Subject: Borehole pump for domestic wells

We supply smallholders and gardeners who have their own drilled wells. We need a submersible borehole water pump for them, about 20,000 a year. It hangs upright on its delivery pipe, up to 20 m below the water level, and a pressure switch at the surface starts it. In dry weather it runs for hours, and at times against closed taps.

At 30 l/min it should give at least 35 m of total head. The complete pump with its cable must pass a 105 mm ring, be shorter than 1.1 m and weigh under 15 kg, so that one person can lower it. The water carries fine sand. Stones over 3 mm must stay out. When the pump stops, the pipe must stay full, and surges in it can reach 12 bar.

The pipe ends in a G1 external thread to ISO 228. A 5 mm safety rope must be able to carry the pump and the full pipe, 1,000 N together. Power is 230 V, 50 Hz, through the three-core 1 mm² rubber cable we already stock, 6.5 mm across. We want no box at the surface besides the switch, and an input under 1 kW. The pump must be IP68, have its exposed metal earthed, and switch itself off if it overheats. Any fluid inside must be harmless if it leaks. A local workshop should be able to replace worn pump parts without opening the motor.

This is a middle-priced product, so cost matters, but it must not be the cheapest on the shelf at the expense of life.

The maker is a general pump and motor works with machining, press work, moulding, welding, winding and assembly. Foundries, forges, extruders, rubber and ceramic firms and the usual catalogue suppliers are within reach.

# The design

## What the well demands

The ring sets the diameter and the head sets the length. The motor runs near 2,800 rpm on 50 Hz. Even an impeller that filled the whole 105 mm ring would have a tip speed of 15.4 m/s. At about 0.55 u²/g that gives 13 m with the outlet shut, so the head has to be built up in stages.

The load cases are:
- closed taps, with full pump pressure
- a 12 bar surge from the pipe on the shut valve
- 1,000 N on the rope
- 20 m of water, about 2 bar, round the motor

## Choices that fix the layout

| Question | Chosen | Alternative, and why it loses |
|---|---|---|
| Pump principle | Centrifugal stages | A screw pump gives the head easily, but its pressure keeps climbing against a closed tap |
| Stage size | 16 impellers of 60 mm | Ten of 75 mm give the same head, but disc friction grows with D⁵: 10 × 3.05 / 16 = 1.9 times as much |
| Impeller location | Each slides on the shaft | Fixed impellers must match a stack that varies by ±0.5 mm, with only ±0.4 mm of room |
| Motor place | Below the intake | Above the stages, shaft seal and cable gland would face delivery pressure |
| Motor filling | Oil, balanced by a diaphragm | An air-filled motor puts 2 bar across its seals |
| Capacitor | Inside the motor | At the surface it needs a fourth core and a box |

From the bottom up come motor, screened intake, stages, and a discharge head with the non-return valve.

## Sixteen floating stages

Tip speed is π × 0.060 × 2,800 / 60 = 8.8 m/s, which gives about 4.3 m a stage and 69 m (6.8 bar) with the outlet shut. At 30 l/min I estimate 48 m. The cage alloy may cost 14% of that, which leaves 41 m. Fourteen stages would give 36 m, with only 1 m in hand for wear.

Each acetal impeller rests on a ceramic ring, which takes its thrust and resists sand. It can rise 0.8 mm before it meets the diffuser. The stages stand at a 21 mm pitch inside a 75 mm tube.

The shaft is 12 mm hexagon bar, so the impellers need no keys. The smallest diameter that carries the full torque is the motor shaft's 10 mm neck: 16 × 1,850 / (π × 10³) = 9.4 MPa at the rated 1.85 N m.

## Holding the stack together

The tube is the tie between intake bracket and head. A 1 mm deep thread cut into its 1 mm wall would leave nothing, so the thread is rolled and the wall stays whole.

Each diffuser is moulded 0.08 mm higher than its clamped height, 1.28 mm over the stack. Three flats of the octagonal head turn it 3/8 × 3.5 = 1.3 mm past touching. That clamps the stack with an estimated 3.5 kN:
- 15 MPa in the tube's plain wall
- 13 MPa on the polycarbonate rims

Friction then keeps the stages from turning: even at a coefficient of 0.1 it holds 0.1 × 3,500 × 0.033 = 12 N m against 1.85 N m, before creep. The tube stops 0.8 mm short of the head's rim, so the head bears on the stack and not on the tube.

## Keeping the pipe full

The poppet lifts 7 mm. The valve seat screws into the iron head. A 12 bar surge over its 44 mm sealed bore is 1.2 × 1,521 = 1.8 kN. That force goes into the head and never reaches the plastic stages. The poppet's floor lands in the seat's cone, so the O-ring only has to seal.

## A motor that lives under water

The shell is 80 mm across, with a 140 mm stator core and a 0.3 mm air gap. It holds 0.65 litre of food-grade white oil. A rubber diaphragm at the foot has well water behind it and about 59 ml of travel, 9% of the oil. A rise of 60 K needs about 27 ml.

A rubber slinger, a lip seal and a carbon-ceramic face seal stand in line between sand and oil. A thermal cut-out sits on the coil head. The lower 6202 bearing carries the pressure on the shaft's end, 0.68 × 125 = 85 N, plus the rotor's weight and the push of the wave washer and the face seal's spring.

## Materials and processes at 20,000 a year

| Pieces | Material | Process | What it asks of the shape |
|---|---|---|---|
| Discharge head, intake bracket, upper housing | Cast iron | Sand cast, turned, drilled | Draft, stock on turned faces, cores in head and bracket |
| Pump tube, motor shell | Stainless 304 | Sawn welded tube, rolled | Stock diameters, round thread and beads |
| Impellers, shrouds, poppet | Acetal | Injection moulded | Draft; open vanes, closed by a welded shroud |
| Diffusers, stage plates | PC | Injection moulded | Even walls; plate moulded round its wear ring |
| Wear rings | Alumina | Pressed, fired, one face ground | Bevelled rim and two flats for grip |
| Bearing carrier, valve seat, valve guide | PP-GF30 | Injection moulded | Rounded rib roots |
| Stator and rotor cores | M400-50A | Stamped and stacked | Teeth well over the 0.5 mm sheet |
| Cage, lower housing | Aluminium A380 | Die cast | Draft |
| Motor shaft | Stainless 420 | Turned, hobbed, hardened, ground | Run-out groove for the hob |
| Pump shaft, coupling, spacer, sleeve | Stainless 304 | Sawn, turned, broached | Stock hexagon, chip room |
| Screen, guard, cap, bottom cover | Stainless 304 | Stamped or pressed | Generous bends |
| Gland nut | Brass | Turned from hexagon bar | Thread relief |
| Slot liners, wedges, phase papers, fence | Polyester film | Die-cut, formed hot | Constant section |
| Windings | Copper | Wound, drawn into the slots, varnished | Lined slots, room for the coil heads |
| Diaphragm, slinger, bushes, grommets | NBR or EPDM | Compression moulded | No deep undercuts |

Bearings, seals, O-rings, capacitor, cut-out, snap ring, spring pin and screws are catalogue parts.

## Building it from the motor up

1. Wind the stator, add the lower housing and capacitor, and press the set into the warmed shell until the housing sits on the upper bead.
2. Lower in the rotor. Splice the leads above the shell's mouth, then close the upper housing.
3. Fit diaphragm, cover and snap ring. Fill with oil under vacuum, plug, and add lip seal and slinger.
4. Bolt on the bracket, then stack shaft, stages and top bearing.
5. Screw the tube home, then the head with its valve. Drill the lock holes only now, so no thread has to be timed.
6. Close the screen round the bracket, and fit cable guard and lock screws.

## Verdict on each target

| Target | Verdict |
|---|---|
| 35 m at 30 l/min | To be tested; estimate 41 m |
| 105 mm ring | Met: 94 mm, from the guard's grommet to the opposite shell screw |
| Under 1.1 m | Met: 910 mm |
| Under 15 kg | To be weighed with its cable; estimate 12 kg without the supply cable, which at about 0.07 kg/m can then be at most 3 / 0.07 = 43 m long |
| Stones over 3 mm kept out | Met: 2.5 mm holes; the gaps beside the screen's tongue are under 1 mm, and the cable guard covers the slot where the cable leaves |
| Pipe stays full, 12 bar surge | To be tested |
| G1 pipe thread | Met: internal G1 to ISO 228, 33.25 mm across and 22 mm deep |
| 5 mm rope, 1,000 N | Rope fits the 6 mm eyes; about 21 MPa beside one eye carrying it all, before bending; proof load to be tested |
| 230 V, stocked cable, no surface box | Met: live, neutral and earth need three cores, the gland's 6.1 mm bore grips the 6.5 mm cable, and the capacitor is in the motor |
| Input under 1 kW | To be tested; rated 850 W |
| 20 m under water, IP68 | To be tested, including the capacitor under oil pressure |
| Earthed metal, overheating cut-out | Both fitted; to be tested |
| Hours of running, fine sand | Heat and wear to be tested |
| Closed taps | Not shown: the water shut in the stages heats up; how long the plastics stand it must be worked out; if that is too short, a small bleed hole below the valve must let some water back into the well |
| Harmless fluid | Met: food-grade white oil |
| Worn pump parts replaced with motor closed | Motor stays closed: guard and lock screws off, then head and tube unscrewed; new stages may need new lock holes, and the buyer must say whether local workshops can drill and tap them |
| Middle price | Not costed |

These weak spots stay open:
- A380 conducts less well than pure aluminium, so the rotor slips more. A purer melt is the first remedy if the head falls short.
- Polycarbonate creeps under the clamping force. Closed taps also push back with 0.68 × 3,420 = 2.3 kN, so the top joint relies on its radial O-ring. The clamp left after years must be worked out; if it can't hold the stages, they need interlocking lugs.
- A replacement head or tube needs new lock holes. So may new stages, because the height of the stack sets the angle at which the head ends.
- Water lubricates the stages and the top bearing, so the pump must never run dry. Nothing in the model prevents that yet; ask the buyer whether the surface switch can also cut out at low pressure.
- The gland and guard suit only the 6.5 mm cable.

design.py (build123d, millimetres) builds the pieces and their assembly, and ends with product, the parts list, where each made piece names the folder of its shop programs. Its other words: bodies: what moves as one, the first standing still; joins: how the copies of a body hold; joints: a tree, each at 0 in the pose drawn; after: joints that move first; holds_by: the pair that keeps a setting, or hand, or load; stops: copies that meet at the end of a range; cables: drawn only; order: each copy with the way it comes from, and how far; show: about six seconds of the product at work; stands: false if it is held, hung or bolted down; mounted: what a wall, door or bench holds; along: threaded on before the wire is fixed; in_place: wound, tied or threaded where it sits; yearly: how many are made in a year; spec: the ratings, loads, sizes and flows of such a product; lead: screwed in along its way; harnesses: wires and cables with their ends, holds and runs, cut to length; fills: oil, gas, sand, potting or vacuum in a vessel, not drawn; tolerances: datums, sizes and fits that matter, by piece. Part 1 of 2:

FILE: design.py
"""Submersible borehole pump: sixteen floating stages on an oil-filled 230 V capacitor motor."""
from functools import cache
from math import cos, pi, radians, sin, sqrt, tan

from build123d import *


CLEARANCE = {3: 3.4, 4: 4.5, 6: 6.6}  # ISO 273 screw holes
EDGE = 0.5  # chamfer on turned rims
CORNER = 1  # inside radius of the mouldings above the stages

# Motor shell and cap
SHELL_R, SHELL_T, SHELL_L = 40, 1, 394
SHELL_BORE_R = SHELL_R - SHELL_T
SHELL_STOCK = 0.2  # taken out of the tube's bore to size it
MOUTH_Z, MOUTH_STEP, FOOT_R = 370, 0.5, 37
BEAD_Z, BEAD_DEPTH, BEAD_BEND = (15.5, 133.5), 3.5, 1.8
SHELL_SCREW_Z, SHELL_SCREW_ANGLES = 380.5, (0, 120, 240)
CUP_WASHER_D, CUP_WASHER_H, SHELL_SINK_D = 12, 1.5, 5.4
MOTOR_TOP, CAP_R, CAP_T, CAP_H = 398, 41.5, 0.8, 6.5

# Motor foot
SNAP_WIRE_R, SNAP_GAP = 1.6, 34  # DIN 7993 B ring for a bore of 75, its gap in degrees
COVER_T, COVER_R, COVER_RIM_R, COVER_H, PORT_D = 1, 33, 36.8, 14, 6
DIAPHRAGM_H, DIAPHRAGM_T = 34, 1.5
CAPACITOR_D, CAPACITOR_L, CAPACITOR_STUD, CAPACITOR_WASHER, TAB_R, TAB_L = 40, 60, 10, 0.8, 8, 8
LOWER_H, LOWER_WALL, LOWER_BOSS, OIL_HOLE_D, OIL_HOLE_R = 36, 3, 14, 10, 28.5

# Stator and rotor
CORE_L, STATOR_BORE, AIR_GAP, STATOR_FIT, STATOR_LEAD = 140, 40, 0.3, 0.09, (0.3, 2)
SLOTS, SLOT_FRONT, SLOT_CENTRE, SLOT_ROUND, WEDGE_LAP = 24, 20.8, 28.5, 2.6, 2.8
LINER_T, LINER_CUFF, COIL_HEAD, PROTECTOR = 0.25, 2, 22, (16, 7, 4)
MAIN_HEAD_R, AUX_HEAD_R = (26.5, 33.5), (21.5, 26)
LACES, LACE_W, LACE_T, FENCE_T, PROTECTOR_R = 8, 2, 0.3, 0.5, 29.7
BARS, BAR_CENTRES, ROTOR_TOOTH, END_RING_R, END_RING_H = 18, (13, 17.25), 2.6, (10.5, 19.2), 12
ROTOR_BORE, ROTOR_FIT, ROTOR_STOCK, SKEW, SHAFT_D, SHANK_D = 17.5, 0.03, 0.1, 360 / SLOTS, 20, 17.2
SUPPORT_D, SUPPORT_T = 21, 1.5  # DIN 988 support washer
BEARING_BORE, BEARING_D, BEARING_W, BALL_D, BALL_R = 15, 35, 11, 6, 13  # ISO 15 size 6202
WAVE_H = 1.5  # working height of the wave washer
SEAL_SHAFT, SEAT_D, SEAT_H, LIP_SEAL_D, LIP_SEAL_H = 14, 26, 6, 24, 6
CLIP_D, CLIP_T = 12, 1.3  # DIN 6799 clip
SEAL_HEAD_L, BELLOWS_D, BELLOWS_L, CERAMIC_D, CERAMIC_H = 14, 17, 9, 23, 5

# Upper housing and motor flange
UPPER_Z, REGISTER_D, REGISTER_H, BOLT_R = 358, 32, 5, 29
STUD_ANGLES, STUD_DEPTH, STUD_THREAD, STUD_L = (45, 135, 225, 315), 10, 11.5, 30
CABLE_ANGLE, CABLE_D = 180, 6.5
CABLE_GRIP = 0.4  # rubber bores are so much under the cable
FILL_ANGLE, FILL_R, FILL_D, FILL_THREAD, PLUG_ROOM = 90, 21.5, 12, 8.2, 5
GALLERY_R, GALLERY_Z, EARTH_ANGLE, TAP_DEPTH = 20, (27, 31), 270, 9.2
GLAND_D, GLAND_DEPTH, GLAND_L, GLAND_SQUEEZE, GLAND_WASHER, GLAND_NUT_L = 11, 17.5, 8, 0.8, 0.5, 12
CABLE_WAY, GLAND_M, GLAND_THREAD, GLAND_RELIEF, GLAND_MOUTH, GLAND_HEX, GLAND_HEAD = 7, 12, 10, 2, 9, 14, 4
O_RING_Z, O_RING_GROOVE, O_RING_R, MOUTH_PLAY = 6, 3.4, 37, 0.15

# Intake bracket and screen
FLANGE_R, FLANGE_H, RING_R, RING_Z, BRACKET_H = 41, 9, 39, 52, 59
WINDOW_Z, NOTCH_W, NOTCH_R = (11, 49), 25, 20.5
LEG_ANGLES, LEG_W, LEG_R = (0, 90, 270), 16, 27
SCREEN_R, SCREEN_T, SCREEN_PLAY, TONGUE_ANGLE = 37.3, 0.5, 0.2, 36
HOLE_D, HOLE_ROWS, ROW_PITCH, HOLE_STEP, PLAIN_ANGLE = 2.5, 11, 3.25, 8, 26
SEAM_ANGLE, SEAM_GAP, SEAM_SCREW = 90, 1, 6.5  # degrees
CABLE_SLOT_W, CABLE_SLOT_Z, SEAM_TAP = 8.6, 26, 6.5
EXIT_D, EXIT_L, EXIT_Z, EXIT_LEAN = 9, 16, 38, 35  # grommet in the cable slot

# Pump tube, with the maker's round thread rolled into each end
TUBE_R, TUBE_T, PITCH, THREAD_DEPTH = 37.5, 1, 3.5, 1
TUBE_L, THREAD_FROM, THREAD_TO, THREAD_FADE, TUBE_GAP = 117 * PITCH, 2.5, 25, 2.5, 0.8
SPIGOT_L, SPIGOT_R, ROOT_R, ROOT_W, RELIEF, CHAMBER_R, PILOT_R = 26, 36.3, 35.35, 1, 5, 24, 34
LOCK_ANGLES, LOCK_LOW, LOCK_HIGH = (0, CABLE_ANGLE - 18, CABLE_ANGLE + 18), 17, 14

# Stages
STAGES, STAGE_H, STAGE_R, STAGE_WALL, NEST_R, NEST_H, NEST_PLAY = 16, 21, 35.3, 2.8, 34.1, 1, 0.1
PLATE_R, PLATE_T, GATE_FLAT, WEAR_D, WEAR_FLATS, WEAR_T, WEAR_Z = 33.9, 2, 33.5, 41, 39.5, 1.5, 1.2
IMPELLER_D, EYE_D, SKIRT_D, HUB_D, EYE_GAP, HUB_GAP = 60, 29, 32, 17.5, 0.5, 0.3
VANES, VANE_T, VANE_Z, VANE_H, VANE_SINK, WELD_GROOVE, DISC_T = 6, 1.4, 5.5, 3, 0.5, 1.1, 1.8
VANE_PATH = ((17, 0), (22.5, -36), (29, -70))  # radius and angle
RETURNS, RETURN_T, BAFFLE_R, BAFFLE_Z, FLOAT = 7, 1.6, 29.5, 12.3, 0.8
RETURN_PATH = ((33.2, 0), (24, 28), (14, 44))  # radius and angle
HUB_PLAY, SPACER_PLAY, SLEEVE_PLAY, DRAFT = 0.3, 0.5, 2.5, 0.75
STAGE_SQUEEZE = 0.08  # a diffuser is moulded so much higher than it stands when clamped

# Pump shaft, top bearing and check valve
HEX, HEX_L, COUPLING_D, PIN_D, PIN_Z, JOINT_Z = 12, 17, 20, 4, 9, 436
SPLINE_BORE, SPLINE_LEAD, COUPLING_MOUTH = 10.6, 1.5, 15
SPLINES, MODULE, COUPLING_PLAY, NECK_D, NECK_L, CHIP_ROOM_D, CHIP_ROOM_W = 17, 0.7, 0.12, 10, 7, 14.4, 3
SLEEVE_D, SLEEVE_BORE, SLEEVE_L, BUSH_D, BUSH_GAP = 15.8, 10, 16, 22, 0.45
SPACER_D, SPACER_BORE, CARRIER_BORE_R, BOSS_Z, RIBS, RIB_H = 18, 14, 33, (4, 18.5), 6, 5
VALVE_M, VALVE_PITCH, VALVE_THREAD, VALVE_COLLAR, VALVE_BORE_R, SHOULDER_Z = 50, 1.5, 9, 2, 22, (13, 16.5)
VALVE_SEAT_H, THROAT_R, SEAT_CONE, SEAT_RING, SEAT_NECK_R = 28, 13.8, (3.6, 6.2), (39, 3), 19.6
POPPET_R, POPPET_WALL, STEM_R, LIFT, GUIDE_R, GUIDE_GRIP, GUIDE_L = 17, 2.2, 4, 7, 19, 7.3, 8
RING_CORD, RING_GROOVE_R, WING_L, WING_GAP_R, THROAT_FLARE = 4, 12.5, 10, 7, 1.3
CAGE_R = VALVE_BORE_R - 0.6  # leaves room for the gate's scar on the valve guide

# Discharge head
HEAD_H, HEAD_R, HEAD_RIM, DOME_R, DOME_Z, OCTAGON = 43, 38, 4.5, 35.5, (9.5, 16.5), 48
FACE_R, FACE_ROUND = 21, 5
LUG_ANGLE, LUG_W, LUG_H, LUG_HOLE_D, LUG_HOLE_R, LUG_HOLE_Z = 60, 9, 31, 6, 28.5, 21
OUTLET_D, OUTLET_CORE, OUTLET_PITCH, OUTLET_L = 33.25, 30.75, 2.309, 22  # ISO 228 G1 port
NOSE, NOSE_R, NOSE_GROOVE_R, NOSE_GROOVE_Z, NOSE_RING = -35.5, 32.8, 30.7, (1.7, 5.5), (61, 3)

# Cable guard
GUARD_Z, GUARD_L, GUARD_T, GUARD_W = 424, 439, 0.8, 33
CHANNEL_W, CHANNEL_R, KNEE_Z, CABLE_R = 8.4, 50, 20, 43.5
COLLAR_H, GROMMET_L = 3.5, 14

# Sizes that follow
SNAP_R, SNAP_Z = SHELL_BORE_R - SNAP_WIRE_R, SHELL_T + SNAP_WIRE_R
COVER_Z = SNAP_Z + sqrt(SNAP_WIRE_R ** 2 - (SNAP_R - COVER_RIM_R) ** 2)
LOWER_Z = BEAD_Z[1] + 1.7
CAPACITOR_Z = LOWER_Z - LOWER_BOSS - CAPACITOR_WASHER
CORE_Z = LOWER_Z + LOWER_H
LINER_L = CORE_L + 2 * LINER_CUFF
CUFF_Z, COIL_TOP, COIL_BOTTOM = CORE_Z + CORE_L + LINER_CUFF, CORE_Z + CORE_L + COIL_HEAD, CORE_Z - COIL_HEAD
PAPER = (AUX_HEAD_R[1], LINER_T, COIL_HEAD - LINER_CUFF)  # inside radius, thickness, height
FENCE = (AUX_HEAD_R[0] - LACE_T - FENCE_T, FENCE_T, UPPER_Z - CUFF_Z - 0.5)
UPPER_H = MOTOR_TOP - CAP_T - UPPER_Z
GLAND_Z = UPPER_Z + UPPER_H - GLAND_DEPTH
SEAL_Z = UPPER_Z + 30
CLIP_Z = SEAL_Z - SEAL_HEAD_L - CLIP_T
TUBE_Z = MOTOR_TOP + BRACKET_H
HEAD_Z = TUBE_Z + TUBE_L
STACK_Z = TUBE_Z + SPIGOT_L
SPACER_L = STACK_Z - JOINT_Z - HEX_L - SPACER_PLAY
CARRIER_Z = STACK_Z + STAGES * STAGE_H
SLEEVE_Z = CARRIER_Z - HUB_PLAY + SLEEVE_PLAY
SHAFT_TOP = SLEEVE_Z + SLEEVE_L
SHAFT_L, SHAFT_END_R = SHAFT_TOP - JOINT_Z - 0.2, SLEEVE_BORE / 2 - 0.02
SPIGOT_THREAD = SPIGOT_L - NEST_H - 0.2
CARRIER_H = HEAD_Z - SPIGOT_THREAD - CARRIER_Z
NOSE_Z = HEAD_Z + NOSE
VALVE_Z = NOSE_Z + VALVE_SEAT_H
GUIDE_Z = POPPET_WALL + LIFT
ROOF = VALVE_Z + GUIDE_Z + GUIDE_L + 0.3 - HEAD_Z
HOUSING_R, BEARING_SEAT_R = SHELL_BORE_R - 0.05, BEARING_D / 2 + 0.01
ROTOR_R = STATOR_BORE / 2 - AIR_GAP
SHAFT_SEATS = [(BEARING_BORE / 2 + 0.003, 0, BEARING_W), ((ROTOR_BORE + ROTOR_FIT) / 2, LOWER_H, LOWER_H + CORE_L),  # radius, from, to
               (BEARING_BORE / 2 + 0.003, UPPER_Z - SUPPORT_T - LOWER_Z, UPPER_Z + BEARING_W - LOWER_Z),
               (SEAL_SHAFT / 2, UPPER_Z + BEARING_W - LOWER_Z, JOINT_Z - HEX_L - NECK_L - LOWER_Z)]
UP, DOWN = (Align.CENTER, Align.CENTER, Align.MIN), (Align.CENTER, Align.CENTER, Align.MAX)


def polar(r, angle, *z):
    return (r * cos(radians(angle)), r * sin(radians(angle)), *z)


def radial(r, angle, z):
    """A place on a round wall, its z pointing outward."""
    return Rot(Z=angle) * Pos(r, 0, z) * Rot(Y=90)


def section(points):
    """Half section through (radius, z) points."""
    with BuildSketch(Plane.XZ) as half:
        Polygon(*points, align=None)
    return half.sketch


def sheet_section(points, thickness, bend):
    """Half section of a formed wall, from its middle line."""
    with BuildSketch(Plane.XZ) as half:
        with BuildLine():
            FilletPolyline(*points, radius=bend)
        trace(line_width=thickness)
    return half.sketch


def ring(bore, outside, height):
    with BuildPart() as part:
        Cylinder(outside / 2, height, align=UP)
        Hole(bore / 2)
    return part.part


def tapped(d, pitch, depth):
    """The room of a blind tapped hole, down from z = 0."""
    core, floor = (d - pitch) / 2, depth + 2 * pitch
    with BuildPart() as hole:
        revolve(section([(0, 1), (d / 2, 1), (d / 2, -depth), (core, -depth), (core, -floor), (0, -floor - 0.6 * core)]))
    return hole.part


# ---- Motor ----

def make_motor_shell():
    r = SHELL_R - SHELL_T / 2
    line = [(FOOT_R, SHELL_T / 2), (r, SHELL_T / 2)]
    for z in BEAD_Z:
        line += [(r, z - BEAD_DEPTH), (r - BEAD_DEPTH, z), (r, z + BEAD_DEPTH)]
    line += [(r, MOUTH_Z - 2), (r + MOUTH_STEP, MOUTH_Z), (r + MOUTH_STEP, SHELL_L)]
    with BuildPart() as shell:
        revolve(sheet_section(line, SHELL_T, BEAD_BEND))
        with Locations([radial(SHELL_R + MOUTH_STEP, a, SHELL_SCREW_Z) for a in SHELL_SCREW_ANGLES]):
            CounterSinkHole(CLEARANCE[4] / 2, SHELL_SINK_D / 2, 3, 90)
    return shell.part


def make_bottom_cover():
    r, low, high = COVER_R - COVER_T / 2, COVER_T / 2, COVER_H - COVER_T / 2
    with BuildPart() as cover:
        revolve(sheet_section([(PORT_D / 2, high), (r, high), (r, low), (COVER_RIM_R, low)], COVER_T, 2.5 * COVER_T))
    return cover.part


def make_diaphragm():
    """A cup whose thick rim is squeezed between the cover and the shell's lower bead."""
    r, t, h, wall = COVER_R - 0.7, DIAPHRAGM_T, DIAPHRAGM_H, SHELL_BORE_R + 0.3
    with BuildPart() as diaphragm:
        with BuildSketch(Plane.XZ) as half:
            Polygon((0, h - t), (r - 2, h - t), (r, 13), (r, 2.5), (r + 2.5, 0), (wall, 0), (wall, 7), (wall - 2.6, 9.5),
                    (wall - 2.6, 11.5), (r + t, 14), (r - 2 + t, h), (0, h), align=None)
            fillet([v for v in half.vertices() if v.X > 1 and v.Y > h - 2 * t], 5)
        revolve()
    return diaphragm.part


def make_lower_housing(stock=0):
    """Sits on the upper bead and carries the stator; stock gives the die casting."""
    r, w, seat, boss = HOUSING_R, LOWER_WALL, BEARING_SEAT_R, LOWER_BOSS
    rim, lean = LOWER_H + stock, stock * 0.8
    with BuildPart() as housing:
        with BuildSketch(Plane.XZ) as half:
            corners = [(7.5, -2 * w), (r - w - 0.4, w), (seat + w + 0.6, w), (seat - 3.2, -w)]
            Polygon((0, -boss - stock), (7, -boss - stock), corners[0], (seat + 1 + stock, -2 * w), (seat + 1 + stock + lean, -stock),
                    (r - 1.95 + stock, -stock), (r + stock, 1.95 - stock), (r + stock + lean, rim), (r - w + 0.6, rim), *corners[1:3],
                    (seat + w, BEARING_W), (seat - stock, BEARING_W), (seat - stock - lean, stock), (seat - 3, stock), corners[3], (0, -w),
                    align=None)
            fillet([half.vertices().sort_by_distance(c)[0] for c in corners], 1)
        revolve()
        with Locations((0, 0, -1)), PolarLocations(OIL_HOLE_R, 4):
            Cone(OIL_HOLE_D / 2, OIL_HOLE_D / 2 + 0.3, w + 1, align=UP, mode=Mode.SUBTRACT)
        if stock:
            Cone(3.1, 2.7, boss + 1, align=DOWN, mode=Mode.SUBTRACT)
        else:
            Hole(4)  # M8 for the capacitor's stud
            with Locations((0, 0, BEARING_W)):
                Cone(seat, seat + 0.8, 1.5, align=DOWN, mode=Mode.SUBTRACT)  # leads the bearing into its sliding seat
    return housing.part


def slot(inset=0, front=SLOT_FRONT, rounded=False):
    """A round-backed slot between parallel teeth; the wedge rounds its front too."""
    r, lean = SLOT_ROUND - inset, pi / SLOTS
    x, y = SLOT_CENTRE - r * sin(lean), r * cos(lean)
    start = front + r - (SLOT_CENTRE - front) * sin(lean) if rounded else front
    mouth = y - (x - start) * tan(lean)
    with BuildSketch() as outline:
        with BuildLine():
            mirror(Line((x, y), (start, mouth)), Plane.XZ)
            ThreePointArc((x, -y), (SLOT_CENTRE + r, 0), (x, y))
            if rounded:
                ThreePointArc((start, -mouth), (front, 0), (start, mouth))
            else:
                Line((start, -mouth), (start, mouth))
        make_face()
    return outline.sketch


def inside_wedge():
    return slot(2 * LINER_T, SLOT_FRONT + LINER_T, rounded=True)


def make_stator_core():
    r = SHELL_BORE_R + STATOR_FIT / 2
    with BuildPart() as core:
        with BuildSketch():
            Circle(r)
            Circle(STATOR_BORE / 2, mode=Mode.SUBTRACT)
            with PolarLocations(0, SLOTS):
                add(slot(), mode=Mode.SUBTRACT)
            with PolarLocations(STATOR_BORE / 2, SLOTS):
                Rectangle(4, 1.8, mode=Mode.SUBTRACT)
        extrude(amount=CORE_L)
        revolve(section([(r - STATOR_LEAD[0], 0), (r + 1, 0), (r + 1, STATOR_LEAD[1]), (r, STATOR_LEAD[1])]), mode=Mode.SUBTRACT)
    return core.part


def make_slot_liner():
    with BuildPart() as liner:
        with BuildSketch():
            add(slot())
            add(slot(LINER_T), mode=Mode.SUBTRACT)
        extrude(amount=LINER_L)
    return liner.part


def make_slot_wedge():
    """A channel of film whose legs lap inside the liner."""
    with BuildPart() as wedge:
        with BuildSketch():
            add(slot(LINER_T, rounded=True))
            add(inside_wedge(), mode=Mode.SUBTRACT)
            Rectangle(2 * (SLOT_FRONT + WEDGE_LAP), 2 * SLOT_ROUND, mode=Mode.INTERSECT)
        extrude(amount=LINER_L)
    return wedge.part


def film_collar(r, thickness, height):
    """A strip closed into a ring; its lapped ends are drawn as one"""
    return ring(2 * r, 2 * (r + thickness), height)


def make_phase_paper():
    """Parts the main from the auxiliary coil head."""
    return film_collar(*PAPER)


def make_lead_fence():
    """Stands inside the upper coil head and keeps the leads off the rotor."""
    return film_collar(*FENCE)


def winding(slots, head):
    """One two-pole phase: its coil sides in these slots and the opposite ones, and a head at each end."""
    inner, outer = head
    neck = LINER_CUFF + 1
    with BuildPart() as coils:
        with BuildSketch(Plane.XY.offset(-LINER_CUFF)) as sides:
            with Locations([Rot(Z=k * 360 / SLOTS + pole) for k in slots for pole in (0, 180)]):
                add(inside_wedge())
                add(slot(LINER_T, SLOT_FRONT + WEDGE_LAP))
        extrude(amount=LINER_L)
        with BuildSketch(Plane.XY.offset(-neck), Plane.XY.offset(CORE_L + LINER_CUFF)):
            Circle(outer - 1.2)
            Circle(inner + 1.2, mode=Mode.SUBTRACT)
            add(sides.sketch_local, mode=Mode.INTERSECT)
        extrude(amount=neck - LINER_CUFF, dir=(0, 0, 1))
        with BuildSketch(Plane.XZ):
            with Locations(((inner + outer) / 2, CORE_L / 2)), GridLocations(0, CORE_L + COIL_HEAD + neck, 1, 2):
                RectangleRounded(outer - inner, COIL_HEAD - neck, 1)
        revolve()
    return coils.part


def make_main_winding():
    return winding(range(SLOTS // 3), MAIN_HEAD_R)


def make_auxiliary_winding():
    return winding(range(SLOTS // 3, SLOTS // 2), AUX_HEAD_R)


def rotor_bars():
    """Deep drop-shaped bars between parallel teeth keep the slip near 7%; they are skewed by one stator slot."""
    lean, flank = radians(180 / BARS), []
    with BuildSketch() as bar:
        with BuildLine():
            for centre, way in zip(BAR_CENTRES, (-1, 1)):
                r = centre * sin(lean) - ROTOR_TOOTH / 2
                x, y = centre - r * sin(lean), r * cos(lean)
                ThreePointArc((x, -y), (centre + way * r, 0), (x, y))
                flank.append((x, y))
            mirror(Line(*flank), Plane.XZ)
        make_face()
    with BuildPart() as bars, PolarLocations(0, BARS):
        add(Solid.extrude_linear_with_rotation(bar.face(), (0, 0, 0), (0, 0, CORE_L), SKEW))
    return bars.part


def make_rotor_core(stock=0):
    with BuildPart() as core:
        add(ring(ROTOR_BORE - 2 * stock, 2 * (ROTOR_R + stock), CORE_L))
        add(rotor_bars(), mode=Mode.SUBTRACT)
    return core.part


def make_rotor_cage():
    """Cast in the core."""
    inner, outer = END_RING_R
    with BuildPart() as cage:
        for z, h in ((0, -END_RING_H), (CORE_L, END_RING_H)):
            revolve(section([(inner, z), (outer, z), (outer - 0.3, z + h), (inner + 0.5, z + h)]))
        add(rotor_bars())
    return cage.part


def spline(play=0):
    """The drive spline: 20 degree involute teeth, their flanks as arcs."""
    r = SPLINES * MODULE / 2
    flank = [(r - 1.3 * MODULE, 0.85 * MODULE + play), (r, pi * MODULE / 4 - 0.02 + play), (r + MODULE + play, 0.32 * MODULE + play / 2)]
    with BuildSketch() as tooth:
        with BuildLine():
            for side in (-1, 1):
                ThreePointArc(*[(x, side * y) for x, y in flank])
            for x, y in flank[::2]:
                Line((x, -y), (x, y))
        make_face()
    with BuildSketch() as teeth:
        Circle(r - 1.25 * MODULE)
        with PolarLocations(0, SPLINES):
            add(tooth.sketch)
    return teeth.sketch


def make_motor_shaft():
    """The core slips over the shank, up a cone onto its seat, and stops on the collar that also backs the lower bearing."""
    (journal, _, low), (body, stop, lead), (_, high, step), (seal, _, neck) = SHAFT_SEATS
    top, tip, collar, shank = JOINT_Z - LOWER_Z, (SPLINES / 2 + 1) * MODULE, SHAFT_D / 2, SHANK_D / 2
    with BuildPart() as shaft:
        revolve(section([(0, 0), (journal - 0.5, 0), (journal, 0.5), (journal, low), (collar, low), (collar, stop), (body, stop),
                         (body, lead), (shank, lead + 2), (shank, high), (journal, high), (journal, step), (seal, step), (seal, neck - 1),
                         (tip, neck), (tip, top - SPLINE_LEAD), (tip - SPLINE_LEAD, top), (0, top)]))
        add(Pos(Z=neck) * ring(NECK_D, BEARING_D, NECK_L), mode=Mode.SUBTRACT)  # run-out for the hob
        add(Pos(Z=CLIP_Z - LOWER_Z) * ring(CLIP_D, BEARING_D, CLIP_T + 0.05), mode=Mode.SUBTRACT)
        with BuildSketch(Plane.XY.offset(top)):
            Circle(SEAL_SHAFT)
            add(spline(), mode=Mode.SUBTRACT)
        extrude(amount=-HEX_L, mode=Mode.SUBTRACT)
    return shaft.part


def upper_outline():
    """The upper housing from its underside up: outside below the flange, outside above it, oil side and water side of the bore."""
    low, high, flange = HOUSING_R, SHELL_BORE_R + MOUTH_STEP - MOUTH_PLAY, SHELL_R + MOUTH_STEP
    step, neck, top, face = MOUTH_Z + 1 - UPPER_Z, SHELL_L - UPPER_Z, MOTOR_TOP + REGISTER_H - UPPER_Z, SEAL_Z - UPPER_Z
    seat, register, lip = BEARING_SEAT_R, REGISTER_D / 2 - 0.05, LIP_SEAL_D / 2
    return ([(low - 0.6, 0), (low, 1.5), (low, step), (high, step + 0.5), (high, neck), (flange, neck)],
            [(flange, UPPER_H - 1), (flange - 1, UPPER_H), (register, UPPER_H), (register, top - 0.5), (register - 0.5, top)],
            [(seat + 0.5, 0), (seat, 0.5), (seat, BEARING_W + WAVE_H), (15, BEARING_W + WAVE_H), (15, GALLERY_Z[1]),
             (SEAT_D / 2 + 0.5, GALLERY_Z[1] + 0.3), (SEAT_D / 2, GALLERY_Z[1] + 1.2), (SEAT_D / 2, face + SEAT_H), (8, face + SEAT_H)],
            [(8, top - LIP_SEAL_H), (lip, top - LIP_SEAL_H), (lip, top - 0.5), (lip + 0.5, top)])


def earth_place():
    return Pos(polar(BOLT_R, EARTH_ANGLE)) * Rot(X=180)


def make_upper_housing():
    """The oil way breaks into a gallery whose roof is above the seal's faces, so that the seal chamber vents and floods."""
    below, above, oil_side, water_side = upper_outline()
    with BuildPart() as housing:
        revolve(section(below + above + water_side[::-1] + oil_side[::-1]))
        with Locations((0, 0, O_RING_Z - O_RING_GROOVE / 2)):
            add(ring(2 * O_RING_R, 2 * SHELL_R, O_RING_GROOVE), mode=Mode.SUBTRACT)
        with Locations([polar(BOLT_R, a, UPPER_H) for a in STUD_ANGLES]):
            add(tapped(6, 1, STUD_THREAD), mode=Mode.SUBTRACT)
        with Locations([radial(SHELL_BORE_R + MOUTH_STEP, a, SHELL_SCREW_Z - UPPER_Z) for a in SHELL_SCREW_ANGLES]):
            add(tapped(4, 0.7, TAP_DEPTH), mode=Mode.SUBTRACT)
        with Locations(earth_place()):
            add(tapped(4, 0.7, TAP_DEPTH), mode=Mode.SUBTRACT)
        with Locations(polar(BOLT_R, CABLE_ANGLE, UPPER_H)):
            CounterBoreHole(CABLE_WAY / 2, GLAND_D / 2, GLAND_DEPTH)
            Hole(GLAND_M / 2, GLAND_THREAD)  # M12 x 1
        with Locations((0, 0, GALLERY_Z[0])):
            Cylinder(GALLERY_R, GALLERY_Z[1] - GALLERY_Z[0], align=UP, mode=Mode.SUBTRACT)
        with Locations(polar(FILL_R, FILL_ANGLE, UPPER_H)):
            CounterBoreHole(2.1, 2.5, FILL_THREAD)  # M5
    return housing.part


CAP_HOLES = [((0, 0), REGISTER_D + 1), (polar(BOLT_R, CABLE_ANGLE), GLAND_M + 1), (polar(FILL_R, FILL_ANGLE), FILL_D),
             *[(polar(BOLT_R, a), CLEARANCE[6]) for a in STUD_ANGLES]]


def make_motor_cap():
    r, top = CAP_R - CAP_T / 2, -CAP_T / 2
    with BuildPart() as cap:
        revolve(sheet_section([(1, top), (r, top), (r, -CAP_H)], CAP_T, 2.5 * CAP_T))
        for at, d in CAP_HOLES:
            with Locations(at):
                Hole(d / 2)
    return cap.part


def make_gland_bush():
    """The nut squeezes it onto the cable through a washer."""
    return ring(CABLE_D - CABLE_GRIP, GLAND_D, GLAND_L)


def make_gland_nut():
    root, crest, nose = GLAND_M / 2 - 0.75, GLAND_M / 2, GLAND_RELIEF - GLAND_NUT_L
    with BuildPart() as nut:
        with BuildSketch():
            RegularPolygon(GLAND_HEX / 2, 6, major_radius=False)
        extrude(amount=GLAND_HEAD)
        revolve(section([(0, 0), (root, 0), (root, -GLAND_RELIEF), (crest, -GLAND_RELIEF), (crest, nose + crest - root), (root, nose),
                         (root, -GLAND_NUT_L), (0, -GLAND_NUT_L)]))
        Hole(CABLE_WAY / 2)
        Cone(CABLE_WAY / 2, GLAND_MOUTH / 2, GLAND_HEAD, align=UP, mode=Mode.SUBTRACT)
    return nut.part


def make_sand_slinger():
    grip = SEAL_SHAFT / 2 - 0.2
    with BuildPart() as slinger:
        revolve(section([(grip, 0), (13, 0), (13, 2), (9.5, 4), (9.3, 7), (grip, 7)]))
    return slinger.part


# ---- Pump casing ----

@cache
def spigot():
    """The male round thread of bracket and head."""
    depth = SPIGOT_R - ROOT_R + 0.1
    with BuildPart() as turn:
        sweep(section([(ROOT_R, -ROOT_W / 2), (ROOT_R + depth, -ROOT_W / 2 - depth), (ROOT_R + depth, ROOT_W / 2 + depth),
                       (ROOT_R, ROOT_W / 2)]), Edge.make_helix(PITCH, PITCH, ROOT_R), is_frenet=True)
    with BuildPart() as male:
        revolve(section([(CHAMBER_R, 0), (ROOT_R - 0.2, 0), (ROOT_R - 0.2, RELIEF), (SPIGOT_R, RELIEF), (SPIGOT_R, SPIGOT_THREAD),
                         (CHAMBER_R, SPIGOT_THREAD)]))
        for k in range(1, int(SPIGOT_L / PITCH) + 1):
            add(Pos(Z=k * PITCH) * turn.part, mode=Mode.SUBTRACT)
    return male.part


def intake_room():
    """The windows between the bracket's legs and the cable notch in its flange."""
    with BuildPart() as room:
        with BuildSketch(Plane.XY.offset(WINDOW_Z[0])):
            Circle(FLANGE_R + 8)
            with Locations([Rot(Z=a) * Pos(LEG_R + 9, 0) for a in LEG_ANGLES]):
                RectangleRounded(18, LEG_W, 4, mode=Mode.SUBTRACT)
            with Locations(polar(NOTCH_R - 5, CABLE_ANGLE)):
                RectangleRounded(10, LEG_W, 2, mode=Mode.SUBTRACT)
        extrude(amount=WINDOW_Z[1] - WINDOW_Z[0])
        fillet([e for f in room.faces().filter_by(Axis.Z) for w in f.inner_wires() for e in w.edges()], 3)
        with BuildSketch(Plane.XY.offset(-3)), Locations(polar(NOTCH_R + 13, CABLE_ANGLE)):
            RectangleRounded(25.8, NOTCH_W, 4)
        extrude(amount=WINDOW_Z[0] + 7)
    return room.part


def make_intake_bracket():
    bore = REGISTER_D / 2
    with BuildPart() as bracket:
        with BuildSketch(Plane.XZ) as half:
            Polygon((bore, 0), (FLANGE_R, 0), (FLANGE_R, FLANGE_H), (SCREEN_R, FLANGE_H), (SCREEN_R, RING_Z), (RING_R, RING_Z),
                    (RING_R, BRACKET_H), (CHAMBER_R, BRACKET_H), (bore, RING_Z + 2), align=None)
            chamfer([v for v in half.vertices() if v.X > SCREEN_R + 1], EDGE)
        revolve()
        add(intake_room(), mode=Mode.SUBTRACT)
        add(Pos(Z=BRACKET_H) * spigot())
        add(Pos(Z=BRACKET_H) * ring(2 * CHAMBER_R, 2 * PILOT_R, SPIGOT_L))
        revolve(Pos(polar(FILL_R, FILL_ANGLE)) * section([(0, 0), (FILL_D / 2, 0), (FILL_D / 2, PLUG_ROOM), (0, PLUG_ROOM + 0.3 * FILL_D)]),
                Axis(polar(FILL_R, FILL_ANGLE, 0), (0, 0, 1)), mode=Mode.SUBTRACT)  # room for the fill plug's head
        with Locations([polar(BOLT_R, a) for a in STUD_ANGLES]):
            Cylinder(CLEARANCE[6] / 2, WINDOW_Z[0] + 1, align=UP, mode=Mode.SUBTRACT)
        with Locations(lock_screws(BRACKET_H + LOCK_LOW)):
            add(tapped(4, 0.7, TAP_DEPTH), mode=Mode.SUBTRACT)
        with Locations(seam_screws(SCREEN_R)):
            add(tapped(3, 0.5, SEAM_TAP), mode=Mode.SUBTRACT)
    return bracket.part


def lock_screws(*heights):
    return [radial(TUBE_R, a, z) for z in heights for a in LOCK_ANGLES]


def seam_screws(r):
    return [radial(r, SEAM_ANGLE + side * SEAM_SCREW, (FLANGE_H + RING_Z) / 2) for side in (-1, 1)]


def screen_holes():
    """Angle from the cable and height of each hole; the band stays plain at the cable and the seam."""
    seam = (SEAM_ANGLE - CABLE_ANGLE) % 360
    return [(a, (FLANGE_H + RING_Z) / 2 + (row - HOLE_ROWS // 2) * ROW_PITCH) for row in range(HOLE_ROWS)
            for a in range((row + 1) % 2 * HOLE_STEP // 2, 360, HOLE_STEP)
            if PLAIN_ANGLE < a < 360 - PLAIN_ANGLE and abs(a - seam) > 2 * SEAM_SCREW]


def make_screen():
    with BuildPart() as screen:
        add(Pos(Z=SCREEN_PLAY) * Rot(Z=SEAM_ANGLE) * ring(2 * SCREEN_R, 2 * (SCREEN_R + SCREEN_T), RING_Z - 2 * SCREEN_PLAY))
        for start, arc, top in ((SEAM_ANGLE - SEAM_GAP / 2, SEAM_GAP, RING_Z),
                                (CABLE_ANGLE + TONGUE_ANGLE / 2, 360 - TONGUE_ANGLE, FLANGE_H + SCREEN_PLAY)):
            revolve(Rot(Z=start) * section([(LEG_R, 0), (FLANGE_R, 0), (FLANGE_R, top), (LEG_R, top)]),
                    revolution_arc=arc, mode=Mode.SUBTRACT)
        with BuildSketch(Plane.YZ), Locations((0, CABLE_SLOT_Z + RING_Z / 2)):
            SlotOverall(RING_Z, CABLE_SLOT_W, rotation=90)
        extrude(amount=-FLANGE_R, mode=Mode.SUBTRACT)
        with Locations(seam_screws(SCREEN_R)):
            Hole(CLEARANCE[3] / 2, 2)
        with Locations([radial(SCREEN_R, CABLE_ANGLE + a, z) for a, z in screen_holes()]):
            Hole(HOLE_D / 2, 2)
    return screen.part


def thread_circle(z, under):
    """Across the tube a round thread is a circle off centre; it fades in and out along the tube's end."""
    def ramp(start):
        return (1 - cos(radians(180 * min(max((z - start) / THREAD_FADE, 0), 1)))) / 2
    off = THREAD_DEPTH / 2 * (ramp(THREAD_FROM) - ramp(THREAD_TO))
    return Wire.make_circle(TUBE_R - off - under, Plane(polar(-off, 360 * z / PITCH, z), x_dir=(0, 1, 0)))


def make_pump_tube():
    """It is screwed home on the bracket's ring, and stops short of the head's rim, so that the head bears on the stages."""
    levels = [k * PITCH / 8 for k in range(66)]
    outside, inside = (Solid.make_loft([thread_circle(z, under) for z in levels]) for under in (0, TUBE_T))
    with BuildPart() as tube:
        with Locations(Pos(), Pos(Z=TUBE_L) * Rot(X=180)):
            add(outside)
            add(inside, mode=Mode.SUBTRACT)
        add(Pos(Z=levels[-1]) * Rot(Z=90) * ring(2 * (TUBE_R - TUBE_T), 2 * TUBE_R, TUBE_L - 2 * levels[-1]))
        split(bisect_by=Plane.XY.offset(TUBE_L - TUBE_GAP), keep=Keep.BOTTOM)
        with Locations(lock_screws(LOCK_LOW, TUBE_L - LOCK_HIGH)):
            Hole(CLEARANCE[4] / 2, 3)
    return tube.part


def head_crown():
    """Dome, octagon and rope lugs, as cast."""
    with BuildPart() as lugs:
        with BuildSketch(Plane.XY.offset(HEAD_RIM)):
            Rectangle(2 * DOME_R - 1, LUG_W)
        extrude(amount=LUG_H - HEAD_RIM, taper=1.2)
        fillet(lugs.edges().filter_by(Axis.Y).group_by(Axis.Z)[-1], 8)
        fillet([e for e in lugs.edges() if abs(e.center().Y) > 1 and e.center().Z > HEAD_RIM + 1], 2)
    with BuildPart() as crown:
        with BuildSketch(Plane.XY.offset(HEAD_RIM)) as flats:
            RegularPolygon(OCTAGON / 2 + 0.5, 8, major_radius=False, rotation=22.5)
            fillet(flats.vertices(), 6)
        extrude(amount=HEAD_H - HEAD_RIM, taper=1.2)
        revolve(section([(0, HEAD_RIM), (DOME_R + 0.2, HEAD_RIM), (DOME_R, DOME_Z[0]), (OCTAGON / 2 - 1, DOME_Z[1]), (0, DOME_Z[1])]))
        fillet([e for e in crown.edges() if DOME_Z[0] - 0.1 < e.center().Z < DOME_Z[1]], 3)
        with BuildSketch(Plane.XZ), Locations((FACE_R, HEAD_H - FACE_ROUND)):
            Rectangle(2 * FACE_ROUND, 2 * FACE_ROUND, align=Align.MIN)
            Circle(FACE_ROUND, mode=Mode.SUBTRACT)
        revolve(mode=Mode.SUBTRACT)
        add(lugs.part)
    return Rot(Z=LUG_ANGLE) * crown.part


def chamber_outline():
    """From the nose inward: the core of the valve seat's thread, its conical shoulder, then the valve chamber."""
    core, r, (low, high) = VALVE_M / 2 - 0.8, VALVE_BORE_R, SHOULDER_Z
    return [(core + 1.2, NOSE), (core, NOSE + 1.2), (core, NOSE + low - 0.35), (r, NOSE + high), (r, ROOF - 4), (r - 4, ROOF)]


def nose_outline():
    return [(NOSE_R - 1, NOSE), (NOSE_R, NOSE + 1), (NOSE_R, -SPIGOT_THREAD)]


def make_discharge_head():
    """The end of its thread bears on the bearing carrier's rim and clamps the stages; its nose centres the carrier on an O-ring."""
    outlet = OUTLET_CORE / 2
    with BuildPart() as head:
        Cylinder(HEAD_R, HEAD_RIM, align=UP)
        chamfer(head.edges().filter_by(GeomType.CIRCLE), EDGE)
        add(head_crown())
        add(Rot(X=180) * spigot())
        revolve(section([(0, NOSE), *nose_outline(), (NOSE_R, 0), (0, 0)]))
        with Locations((0, 0, NOSE)):
            add(Pos(Z=NOSE_GROOVE_Z[0]) * ring(2 * NOSE_GROOVE_R, 2 * HEAD_R, NOSE_GROOVE_Z[1] - NOSE_GROOVE_Z[0]), mode=Mode.SUBTRACT)
            Cylinder(VALVE_M / 2, VALVE_THREAD + 1, align=UP, mode=Mode.SUBTRACT)
        revolve(section([(0, NOSE), *chamber_outline(), (outlet, ROOF), (outlet, HEAD_H - OUTLET_L),
                         (OUTLET_D / 2, HEAD_H - OUTLET_L), (OUTLET_D / 2, HEAD_H - 0.5), (OUTLET_D / 2 + 0.5, HEAD_H), (0, HEAD_H)]),
                mode=Mode.SUBTRACT)
        with Locations(Pos(Z=LUG_HOLE_Z)), PolarLocations(LUG_HOLE_R, 2, LUG_ANGLE):
            Cylinder(LUG_HOLE_D / 2, 2 * LUG_W, rotation=(90, 0, 0), mode=Mode.SUBTRACT)
        with Locations(lock_screws(-LOCK_HIGH)):
            add(tapped(4, 0.7, TAP_DEPTH), mode=Mode.SUBTRACT)
    return head.part


@cache
def guard_form(t):
    """All that lies under the guard's inner face (t = 0) or outer face: a saddle that steps over the bracket's ring, and the channel."""
    low, high, end = MOTOR_TOP + RING_Z - GUARD_Z, TUBE_Z - GUARD_Z, GUARD_L + 10
    foot, step = SCREEN_R + SCREEN_T + 0.4, RING_R + 0.2
    with BuildPart() as channel:
        with BuildSketch(Plane.XZ) as side:
            Polygon((foot - 8, -5), (CHANNEL_R, KNEE_Z), (CHANNEL_R, end - 2), (foot - 8, end - 2), align=None)
            fillet(side.vertices().sort_by_distance((CHANNEL_R, KNEE_Z))[0], 6)
            if t:
                offset(amount=t, kind=Kind.INTERSECTION)
        extrude(amount=CHANNEL_W / 2 + t, both=True)
        fillet([e for e in channel.edges() if abs(e.center().Y) > 1 and e.center().X > foot - 6 and e.center().Z < GUARD_L], 3.5 + t)
    with BuildPart() as form:
        with BuildSketch(Plane.XZ) as saddle:
            Polygon((LEG_R, -10), (foot, -10), (foot, low - 5), (step, low), (step, high + 0.8), (TUBE_R, high + 3),
                    (TUBE_R, end), (LEG_R, end), align=None)
            fillet([v for v in saddle.vertices() if 0 < v.Y < GUARD_L], 3.5)
            if t:
                offset(amount=t, kind=Kind.INTERSECTION)
        revolve(Rot(Z=-90) * saddle.sketch, revolution_arc=180)
        add(channel.part)
        split(bisect_by=Plane.XY.offset(GUARD_L + 6), keep=Keep.BOTTOM)
        root = [e for e in form.edges() if -4 < e.center().Z < GUARD_L and abs(e.center().Y) < CHANNEL_W
                and saddle.sketch.distance_to(((e @ 0.5 - Vector(0, 0, (e @ 0.5).Z)).length, 0, (e @ 0.5).Z)) < 0.01]
        fillet(root, 3 * GUARD_T - t)
    return form.part


def make_cable_guard():
    with BuildPart() as guard:
        with BuildSketch(Plane.YZ.offset(BOLT_R)) as outline:
            Polygon((-9, 0), (9, 0), (GUARD_W / 2, 12), (GUARD_W / 2, GUARD_L), (-GUARD_W / 2, GUARD_L), (-GUARD_W / 2, 12), align=None)
            fillet(outline.vertices().group_by(Axis.Y)[1], 25)
            fillet(outline.vertices().group_by(Axis.Y)[0] + outline.vertices().group_by(Axis.Y)[-1], 3)
        extrude(amount=CHANNEL_R)
        add(guard_form(GUARD_T), mode=Mode.INTERSECT)
        add(guard_form(0), mode=Mode.SUBTRACT)
        with Locations(guard_screws()):
            Hole(CLEARANCE[4] / 2, 2)
    return guard.part


def guard_screws():
    return [radial(TUBE_R, a - CABLE_ANGLE, z - GUARD_Z) for a in LOCK_ANGLES[1:] for z in (TUBE_Z + LOCK_LOW, HEAD_Z - LOCK_HIGH)]


def make_guard_grommet():
    """Slit toward the tube, it goes onto the cable from the side; the guard squeezes its stem."""
    with BuildPart() as grommet:
        for grow, height in ((0.15, -GROMMET_L), (GUARD_T + 0.7, COLLAR_H)):
            with BuildSketch():
                RectangleRounded(CHANNEL_R + grow, CHANNEL_W + 2 * grow, 3.5 + grow, align=(Align.MIN, Align.CENTER))
                Circle(TUBE_R, mode=Mode.SUBTRACT)
            extrude(amount=height)
        with Locations((CABLE_R, 0)):
            Hole((CABLE_D - CABLE_GRIP) / 2)
            Box(CABLE_R, 2, 3 * GROMMET_L, align=(Align.MAX, Align.CENTER, Align.CENTER), mode=Mode.SUBTRACT)
    return grommet.part


def cable_exit():
    """Where the cable crosses the screen, its z along the cable."""
    return Rot(Z=CABLE_ANGLE) * Pos(SCREEN_R + SCREEN_T / 2, 0, MOTOR_TOP + EXIT_Z) * Rot(Y=EXIT_LEAN)


def make_screen_grommet():
    """Pinched by the screen's slot and the guard, it leads the cable clear of the slot's edges and the bracket's ring."""
    with BuildPart() as grommet:
        Cylinder(EXIT_D / 2, EXIT_L)
        with Locations((0, 0, -EXIT_L / 2)):
            Cylinder(EXIT_D / 2 + 1, 1.5, align=UP)
        Hole((CABLE_D - CABLE_GRIP) / 2)
    return grommet.part


# ---- Stages, shaft and valve ----

def vanes(path, thickness, count):
    with BuildLine() as line:
        ThreePointArc(*[polar(*p) for p in path])
    with BuildSketch() as outline, PolarLocations(0, count):
        SlotArc(line.edge(), thickness)
    return outline.sketch


def make_wear_ring():
    """The plate laps over its bevelled rim, and its flats keep it from turning."""
    with BuildPart() as wear:
        Cone(WEAR_D / 2, WEAR_D / 2 - 1, WEAR_T, align=UP)
        Box(WEAR_FLATS, 2 * WEAR_D, WEAR_T, align=UP, mode=Mode.INTERSECT)
        Hole(SKIRT_D / 2 + EYE_GAP)
    return wear.part


def make_stage_plate():
    with BuildPart() as plate:
        add(ring(SKIRT_D + 2, 2 * PLATE_R, PLATE_T))
        add(Pos(Z=WEAR_Z) * make_wear_ring(), mode=Mode.SUBTRACT)
        split(bisect_by=Plane.YZ.offset(GATE_FLAT), keep=Keep.BOTTOM)  # keeps the gate's scar clear of the diffuser
    return plate.part


def make_impeller():
    """Hub, back disc and backward-curved vanes; it turns anticlockwise, seen from above."""
    back = VANE_Z + VANE_H
    ends = (-back, STAGE_H - HUB_PLAY - back)
    with BuildPart() as impeller:
        with Locations((0, 0, back)):
            Cylinder(IMPELLER_D / 2, DISC_T, align=UP)
        extrude(Pos(Z=back) * vanes(VANE_PATH, VANE_T, VANES), -VANE_H - VANE_SINK, taper=DRAFT)
        for length in ends:
            with BuildSketch(Plane.XY.offset(back)):
                Circle(HUB_D / 2)
            extrude(amount=length, taper=DRAFT)
        fillet([e for e in impeller.edges().filter_by(GeomType.CIRCLE).filter_by_position(Axis.Z, back - 1, back + DISC_T + 1)
                if abs(e.radius - HUB_D / 2) < 0.1], 1)
        for length in ends:
            for z in (0, length):
                with BuildSketch(Plane.XY.offset(back + z)):
                    RegularPolygon(HEX / 2 + 0.1 + abs(z) * sin(radians(DRAFT)), 6, major_radius=False)
            loft(ruled=True, mode=Mode.SUBTRACT)
    return impeller.part


def make_impeller_shroud():
    """Its skirt runs in the wear ring and its pad on it; grooves narrower than the vanes make the shear joint for welding."""
    eye, skirt, rim, pad, under = EYE_D / 2, SKIRT_D / 2, IMPELLER_D / 2, WEAR_Z + WEAR_T, VANE_Z - DISC_T
    with BuildPart() as shroud:
        revolve(section([(eye + 0.1, 0.5), (skirt, 0.5), (skirt, pad), (skirt + 2.3, pad), (skirt + 2.8, under), (rim, under), (rim, VANE_Z),
                         (eye + 1.2, VANE_Z), (eye, under)]))
        extrude(Pos(Z=VANE_Z) * vanes(VANE_PATH, WELD_GROOVE, VANES), -VANE_SINK - 0.1, mode=Mode.SUBTRACT)
    return shroud.part


def make_diffuser():
    """Its wall has a rebate for the plate and the rim below, and draft inside both ways from the baffle.
    At its free height it reaches into the plates that it presses on."""
    bore, stop = HUB_D / 2 + HUB_GAP, VANE_Z + VANE_H + DISC_T + FLOAT
    lean, inner, neck, rebate = sin(radians(DRAFT)), STAGE_R - STAGE_WALL, STAGE_H - NEST_H - 0.2, NEST_R + NEST_PLAY
    foot, rim = PLATE_T - STAGE_SQUEEZE / 2, STAGE_H + STAGE_SQUEEZE / 2
    with BuildPart() as diffuser:
        revolve(section([(rebate, -NEST_H), (STAGE_R - 0.05, -NEST_H), (STAGE_R, PLATE_T), (STAGE_R - lean * (neck - PLATE_T), neck),
                         (NEST_R, neck), (NEST_R, rim), (inner + lean * (rim - BAFFLE_Z), rim), (inner, BAFFLE_Z),
                         (inner + lean * (BAFFLE_Z - foot), foot), (rebate - 0.03, foot)]))
        revolve(section([(bore, stop + 0.6), (bore + 0.8, stop), (bore + 2.3, stop), (bore + 2.5, BAFFLE_Z), (BAFFLE_R, BAFFLE_Z),
                         (BAFFLE_R, BAFFLE_Z + PLATE_T), (bore + 0.05, BAFFLE_Z + PLATE_T)]))
        extrude(Pos(Z=BAFFLE_Z) * vanes(RETURN_PATH, RETURN_T, RETURNS), STAGE_H - BAFFLE_Z, taper=DRAFT)
    return diffuser.part


def make_pump_shaft():
    length, end, shoulder = SHAFT_L, SHAFT_END_R, SLEEVE_Z - JOINT_Z
    with BuildPart() as shaft:
        with BuildSketch():
            RegularPolygon(HEX / 2, 6, major_radius=False)
        extrude(amount=shoulder)
        revolve(section([(0, shoulder), (end, shoulder), (end, length - 0.5), (end - 0.5, length), (0, length)]))
        add(Pos(Z=length) * tapped(5, 0.8, 10), mode=Mode.SUBTRACT)
        with Locations(radial(0, 90, PIN_Z)):
            Hole(PIN_D / 2)
    return shaft.part


def make_coupling():
    with BuildPart() as coupling:
        Cylinder(COUPLING_D / 2, 2 * HEX_L)
        chamfer(coupling.edges().filter_by(GeomType.CIRCLE), 0.5)
        with BuildSketch():
            RegularPolygon((HEX + COUPLING_PLAY) / 2, 6, major_radius=False)
        extrude(amount=HEX_L, mode=Mode.SUBTRACT)
        with BuildSketch():
            add(spline(COUPLING_PLAY))
        extrude(amount=-HEX_L, mode=Mode.SUBTRACT)
        with Locations(Pos(Z=HEX_L), Rot(X=180) * Pos(Z=HEX_L)):
            CounterSinkHole(SPLINE_BORE / 2, COUPLING_MOUTH / 2, HEX_L, 90)
        Cylinder(CHIP_ROOM_D / 2, CHIP_ROOM_W, mode=Mode.SUBTRACT)  # both broaches run out here
        with Locations(radial(0, 90, PIN_Z)):
            Hole(PIN_D / 2)
    return coupling.part


def make_shaft_spacer():
    return ring(SPACER_BORE, SPACER_D, SPACER_L)


def make_shaft_sleeve():
    with BuildPart() as sleeve:
        add(ring(SLEEVE_BORE, SLEEVE_D, SLEEVE_L))
        chamfer(sleeve.edges().filter_by(GeomType.CIRCLE), 0.5)
    return sleeve.part

def make_bearing_carrier():
    """A spider on the top diffuser; its wall passes the head's clamping force to the stages."""
    r, bore, (low, high), rebate = BUSH_D / 2, CARRIER_BORE_R, BOSS_Z, NEST_R + NEST_PLAY
    with BuildPart() as carrier:
        revolve(section([(rebate, -NEST_H), (STAGE_R - 0.05, -NEST_H), (STAGE_R, low), (STAGE_R - 0.17, CARRIER_H),
                         (bore + 0.6, CARRIER_H), (bore + 0.05, CARRIER_H - 1.5), (bore - 0.15, low), (bore - 0.1, 0), (rebate, 0)]))
        revolve(section([(r - 0.3, low), (r + 2.4, low), (r + 2.2, high), (r - 0.1, high)]))
        with BuildSketch(Plane.XY.offset(low)) as spokes:
            Circle(bore + 1)
            Circle(bore - 0.1, mode=Mode.SUBTRACT)
            Circle(r + 2.35)
            with PolarLocations(r + 1, RIBS):
                Rectangle(bore - r - 0.5, 2, align=(Align.MIN, Align.CENTER))
            fillet([v for window in spokes.face().inner_wires() for v in window.vertices()], 1.5 * CORNER)
            Circle(r + 1, mode=Mode.SUBTRACT)
        extrude(amount=RIB_H, taper=DRAFT)
    return carrier.part


def make_bearing_bush():
    """Its bead snaps over the carrier's hub, whose grip closes the gap round the sleeve to 0.2. Water runs up its flutes."""
    bore, r, hub = SLEEVE_D / 2 + BUSH_GAP, BUSH_D / 2, BOSS_Z[1] - BOSS_Z[0] + 0.2
    with BuildPart() as bush:
        revolve(section([(bore, -2), (r + 2, -2), (r + 2, 0), (r, 0), (r, hub), (r + 0.6, hub), (r - 0.6, hub + 2), (bore, hub + 2)]))
        with PolarLocations(SLEEVE_D / 2, 6):
            Hole(1.2)
    return bush.part


def make_valve_seat():
    """Screwed into the head by its ribs, so that the head takes the back pressure; its neck carries the O-ring and the guide.
    The gate's scar lies on a plain collar that stays outside the head."""
    r, h, crest, (low, high), neck = THROAT_R, VALVE_SEAT_H, VALVE_M / 2, SHOULDER_Z, SEAT_NECK_R
    with BuildPart() as seat:
        with BuildSketch(Plane.XZ) as half:
            Polygon((crest - 3.45, -VALVE_COLLAR), (crest, -VALVE_COLLAR), (crest, VALVE_THREAD), (crest - 0.95, VALVE_THREAD + 1),
                    (crest - 1, low), (VALVE_BORE_R, high), (neck, high), (neck - 0.05, h - GUIDE_GRIP), (GUIDE_R, h - GUIDE_GRIP),
                    (GUIDE_R - 0.07, h), (r + SEAT_CONE[0], h), (r, h - SEAT_CONE[1]), (r + THROAT_FLARE, high),
                    (crest - 3.6, VALVE_THREAD + 1), align=None)
            fillet(half.vertices().sort_by_distance((neck, high))[0], CORNER)
            fillet(half.vertices().sort_by_distance((crest - 3.6, VALVE_THREAD + 1))[0], 2 * CORNER)
        revolve()
        with BuildSketch(Plane.XY.offset(low + 2)), PolarLocations(crest - 5, RIBS):
            Rectangle(5, 2.4)
        extrude(amount=-low - 2 - VALVE_COLLAR, taper=DRAFT)
        fillet(seat.edges(Select.NEW).filter_by_position(Axis.Z, 0, high), CORNER)
    return seat.part


def guide_outline():
    """The inside of the guide's arms and legs; the legs lean over 3 degrees, as the mould's halves shut along them."""
    return [(0, GUIDE_Z), (GUIDE_R - 0.7, GUIDE_Z), (GUIDE_R - 0.1, -1)]


def make_valve_guide():
    """A cage on the seat's neck, backed by the chamber's roof; its hub guides the poppet's stem and ends its lift."""
    r, bore, top = CAGE_R, STEM_R + 0.4, GUIDE_Z + GUIDE_L
    with BuildPart() as guide:
        with BuildSketch(Plane.XY.offset(-1)), PolarLocations(bore + 1, 3):
            Rectangle(r, 2.8, align=(Align.MIN, Align.CENTER))
        extrude(amount=top + 1, taper=DRAFT)
        revolve(section([*guide_outline(), (r - 0.1, -1), (r - 0.25, top - 3.5), (r - 4, top), (0, top)]), mode=Mode.INTERSECT)
        revolve(section([(GUIDE_R - 0.04, 0.8 - GUIDE_GRIP), (GUIDE_R + 0.3, -GUIDE_GRIP), (r, -GUIDE_GRIP), (r - 0.1, -1),
                         (GUIDE_R - 0.1, -1)]))
        revolve(section([(bore, GUIDE_Z), (bore + 2.5, GUIDE_Z), (bore + 2.4, top), (bore + 0.1, top)]))
    return guide.part
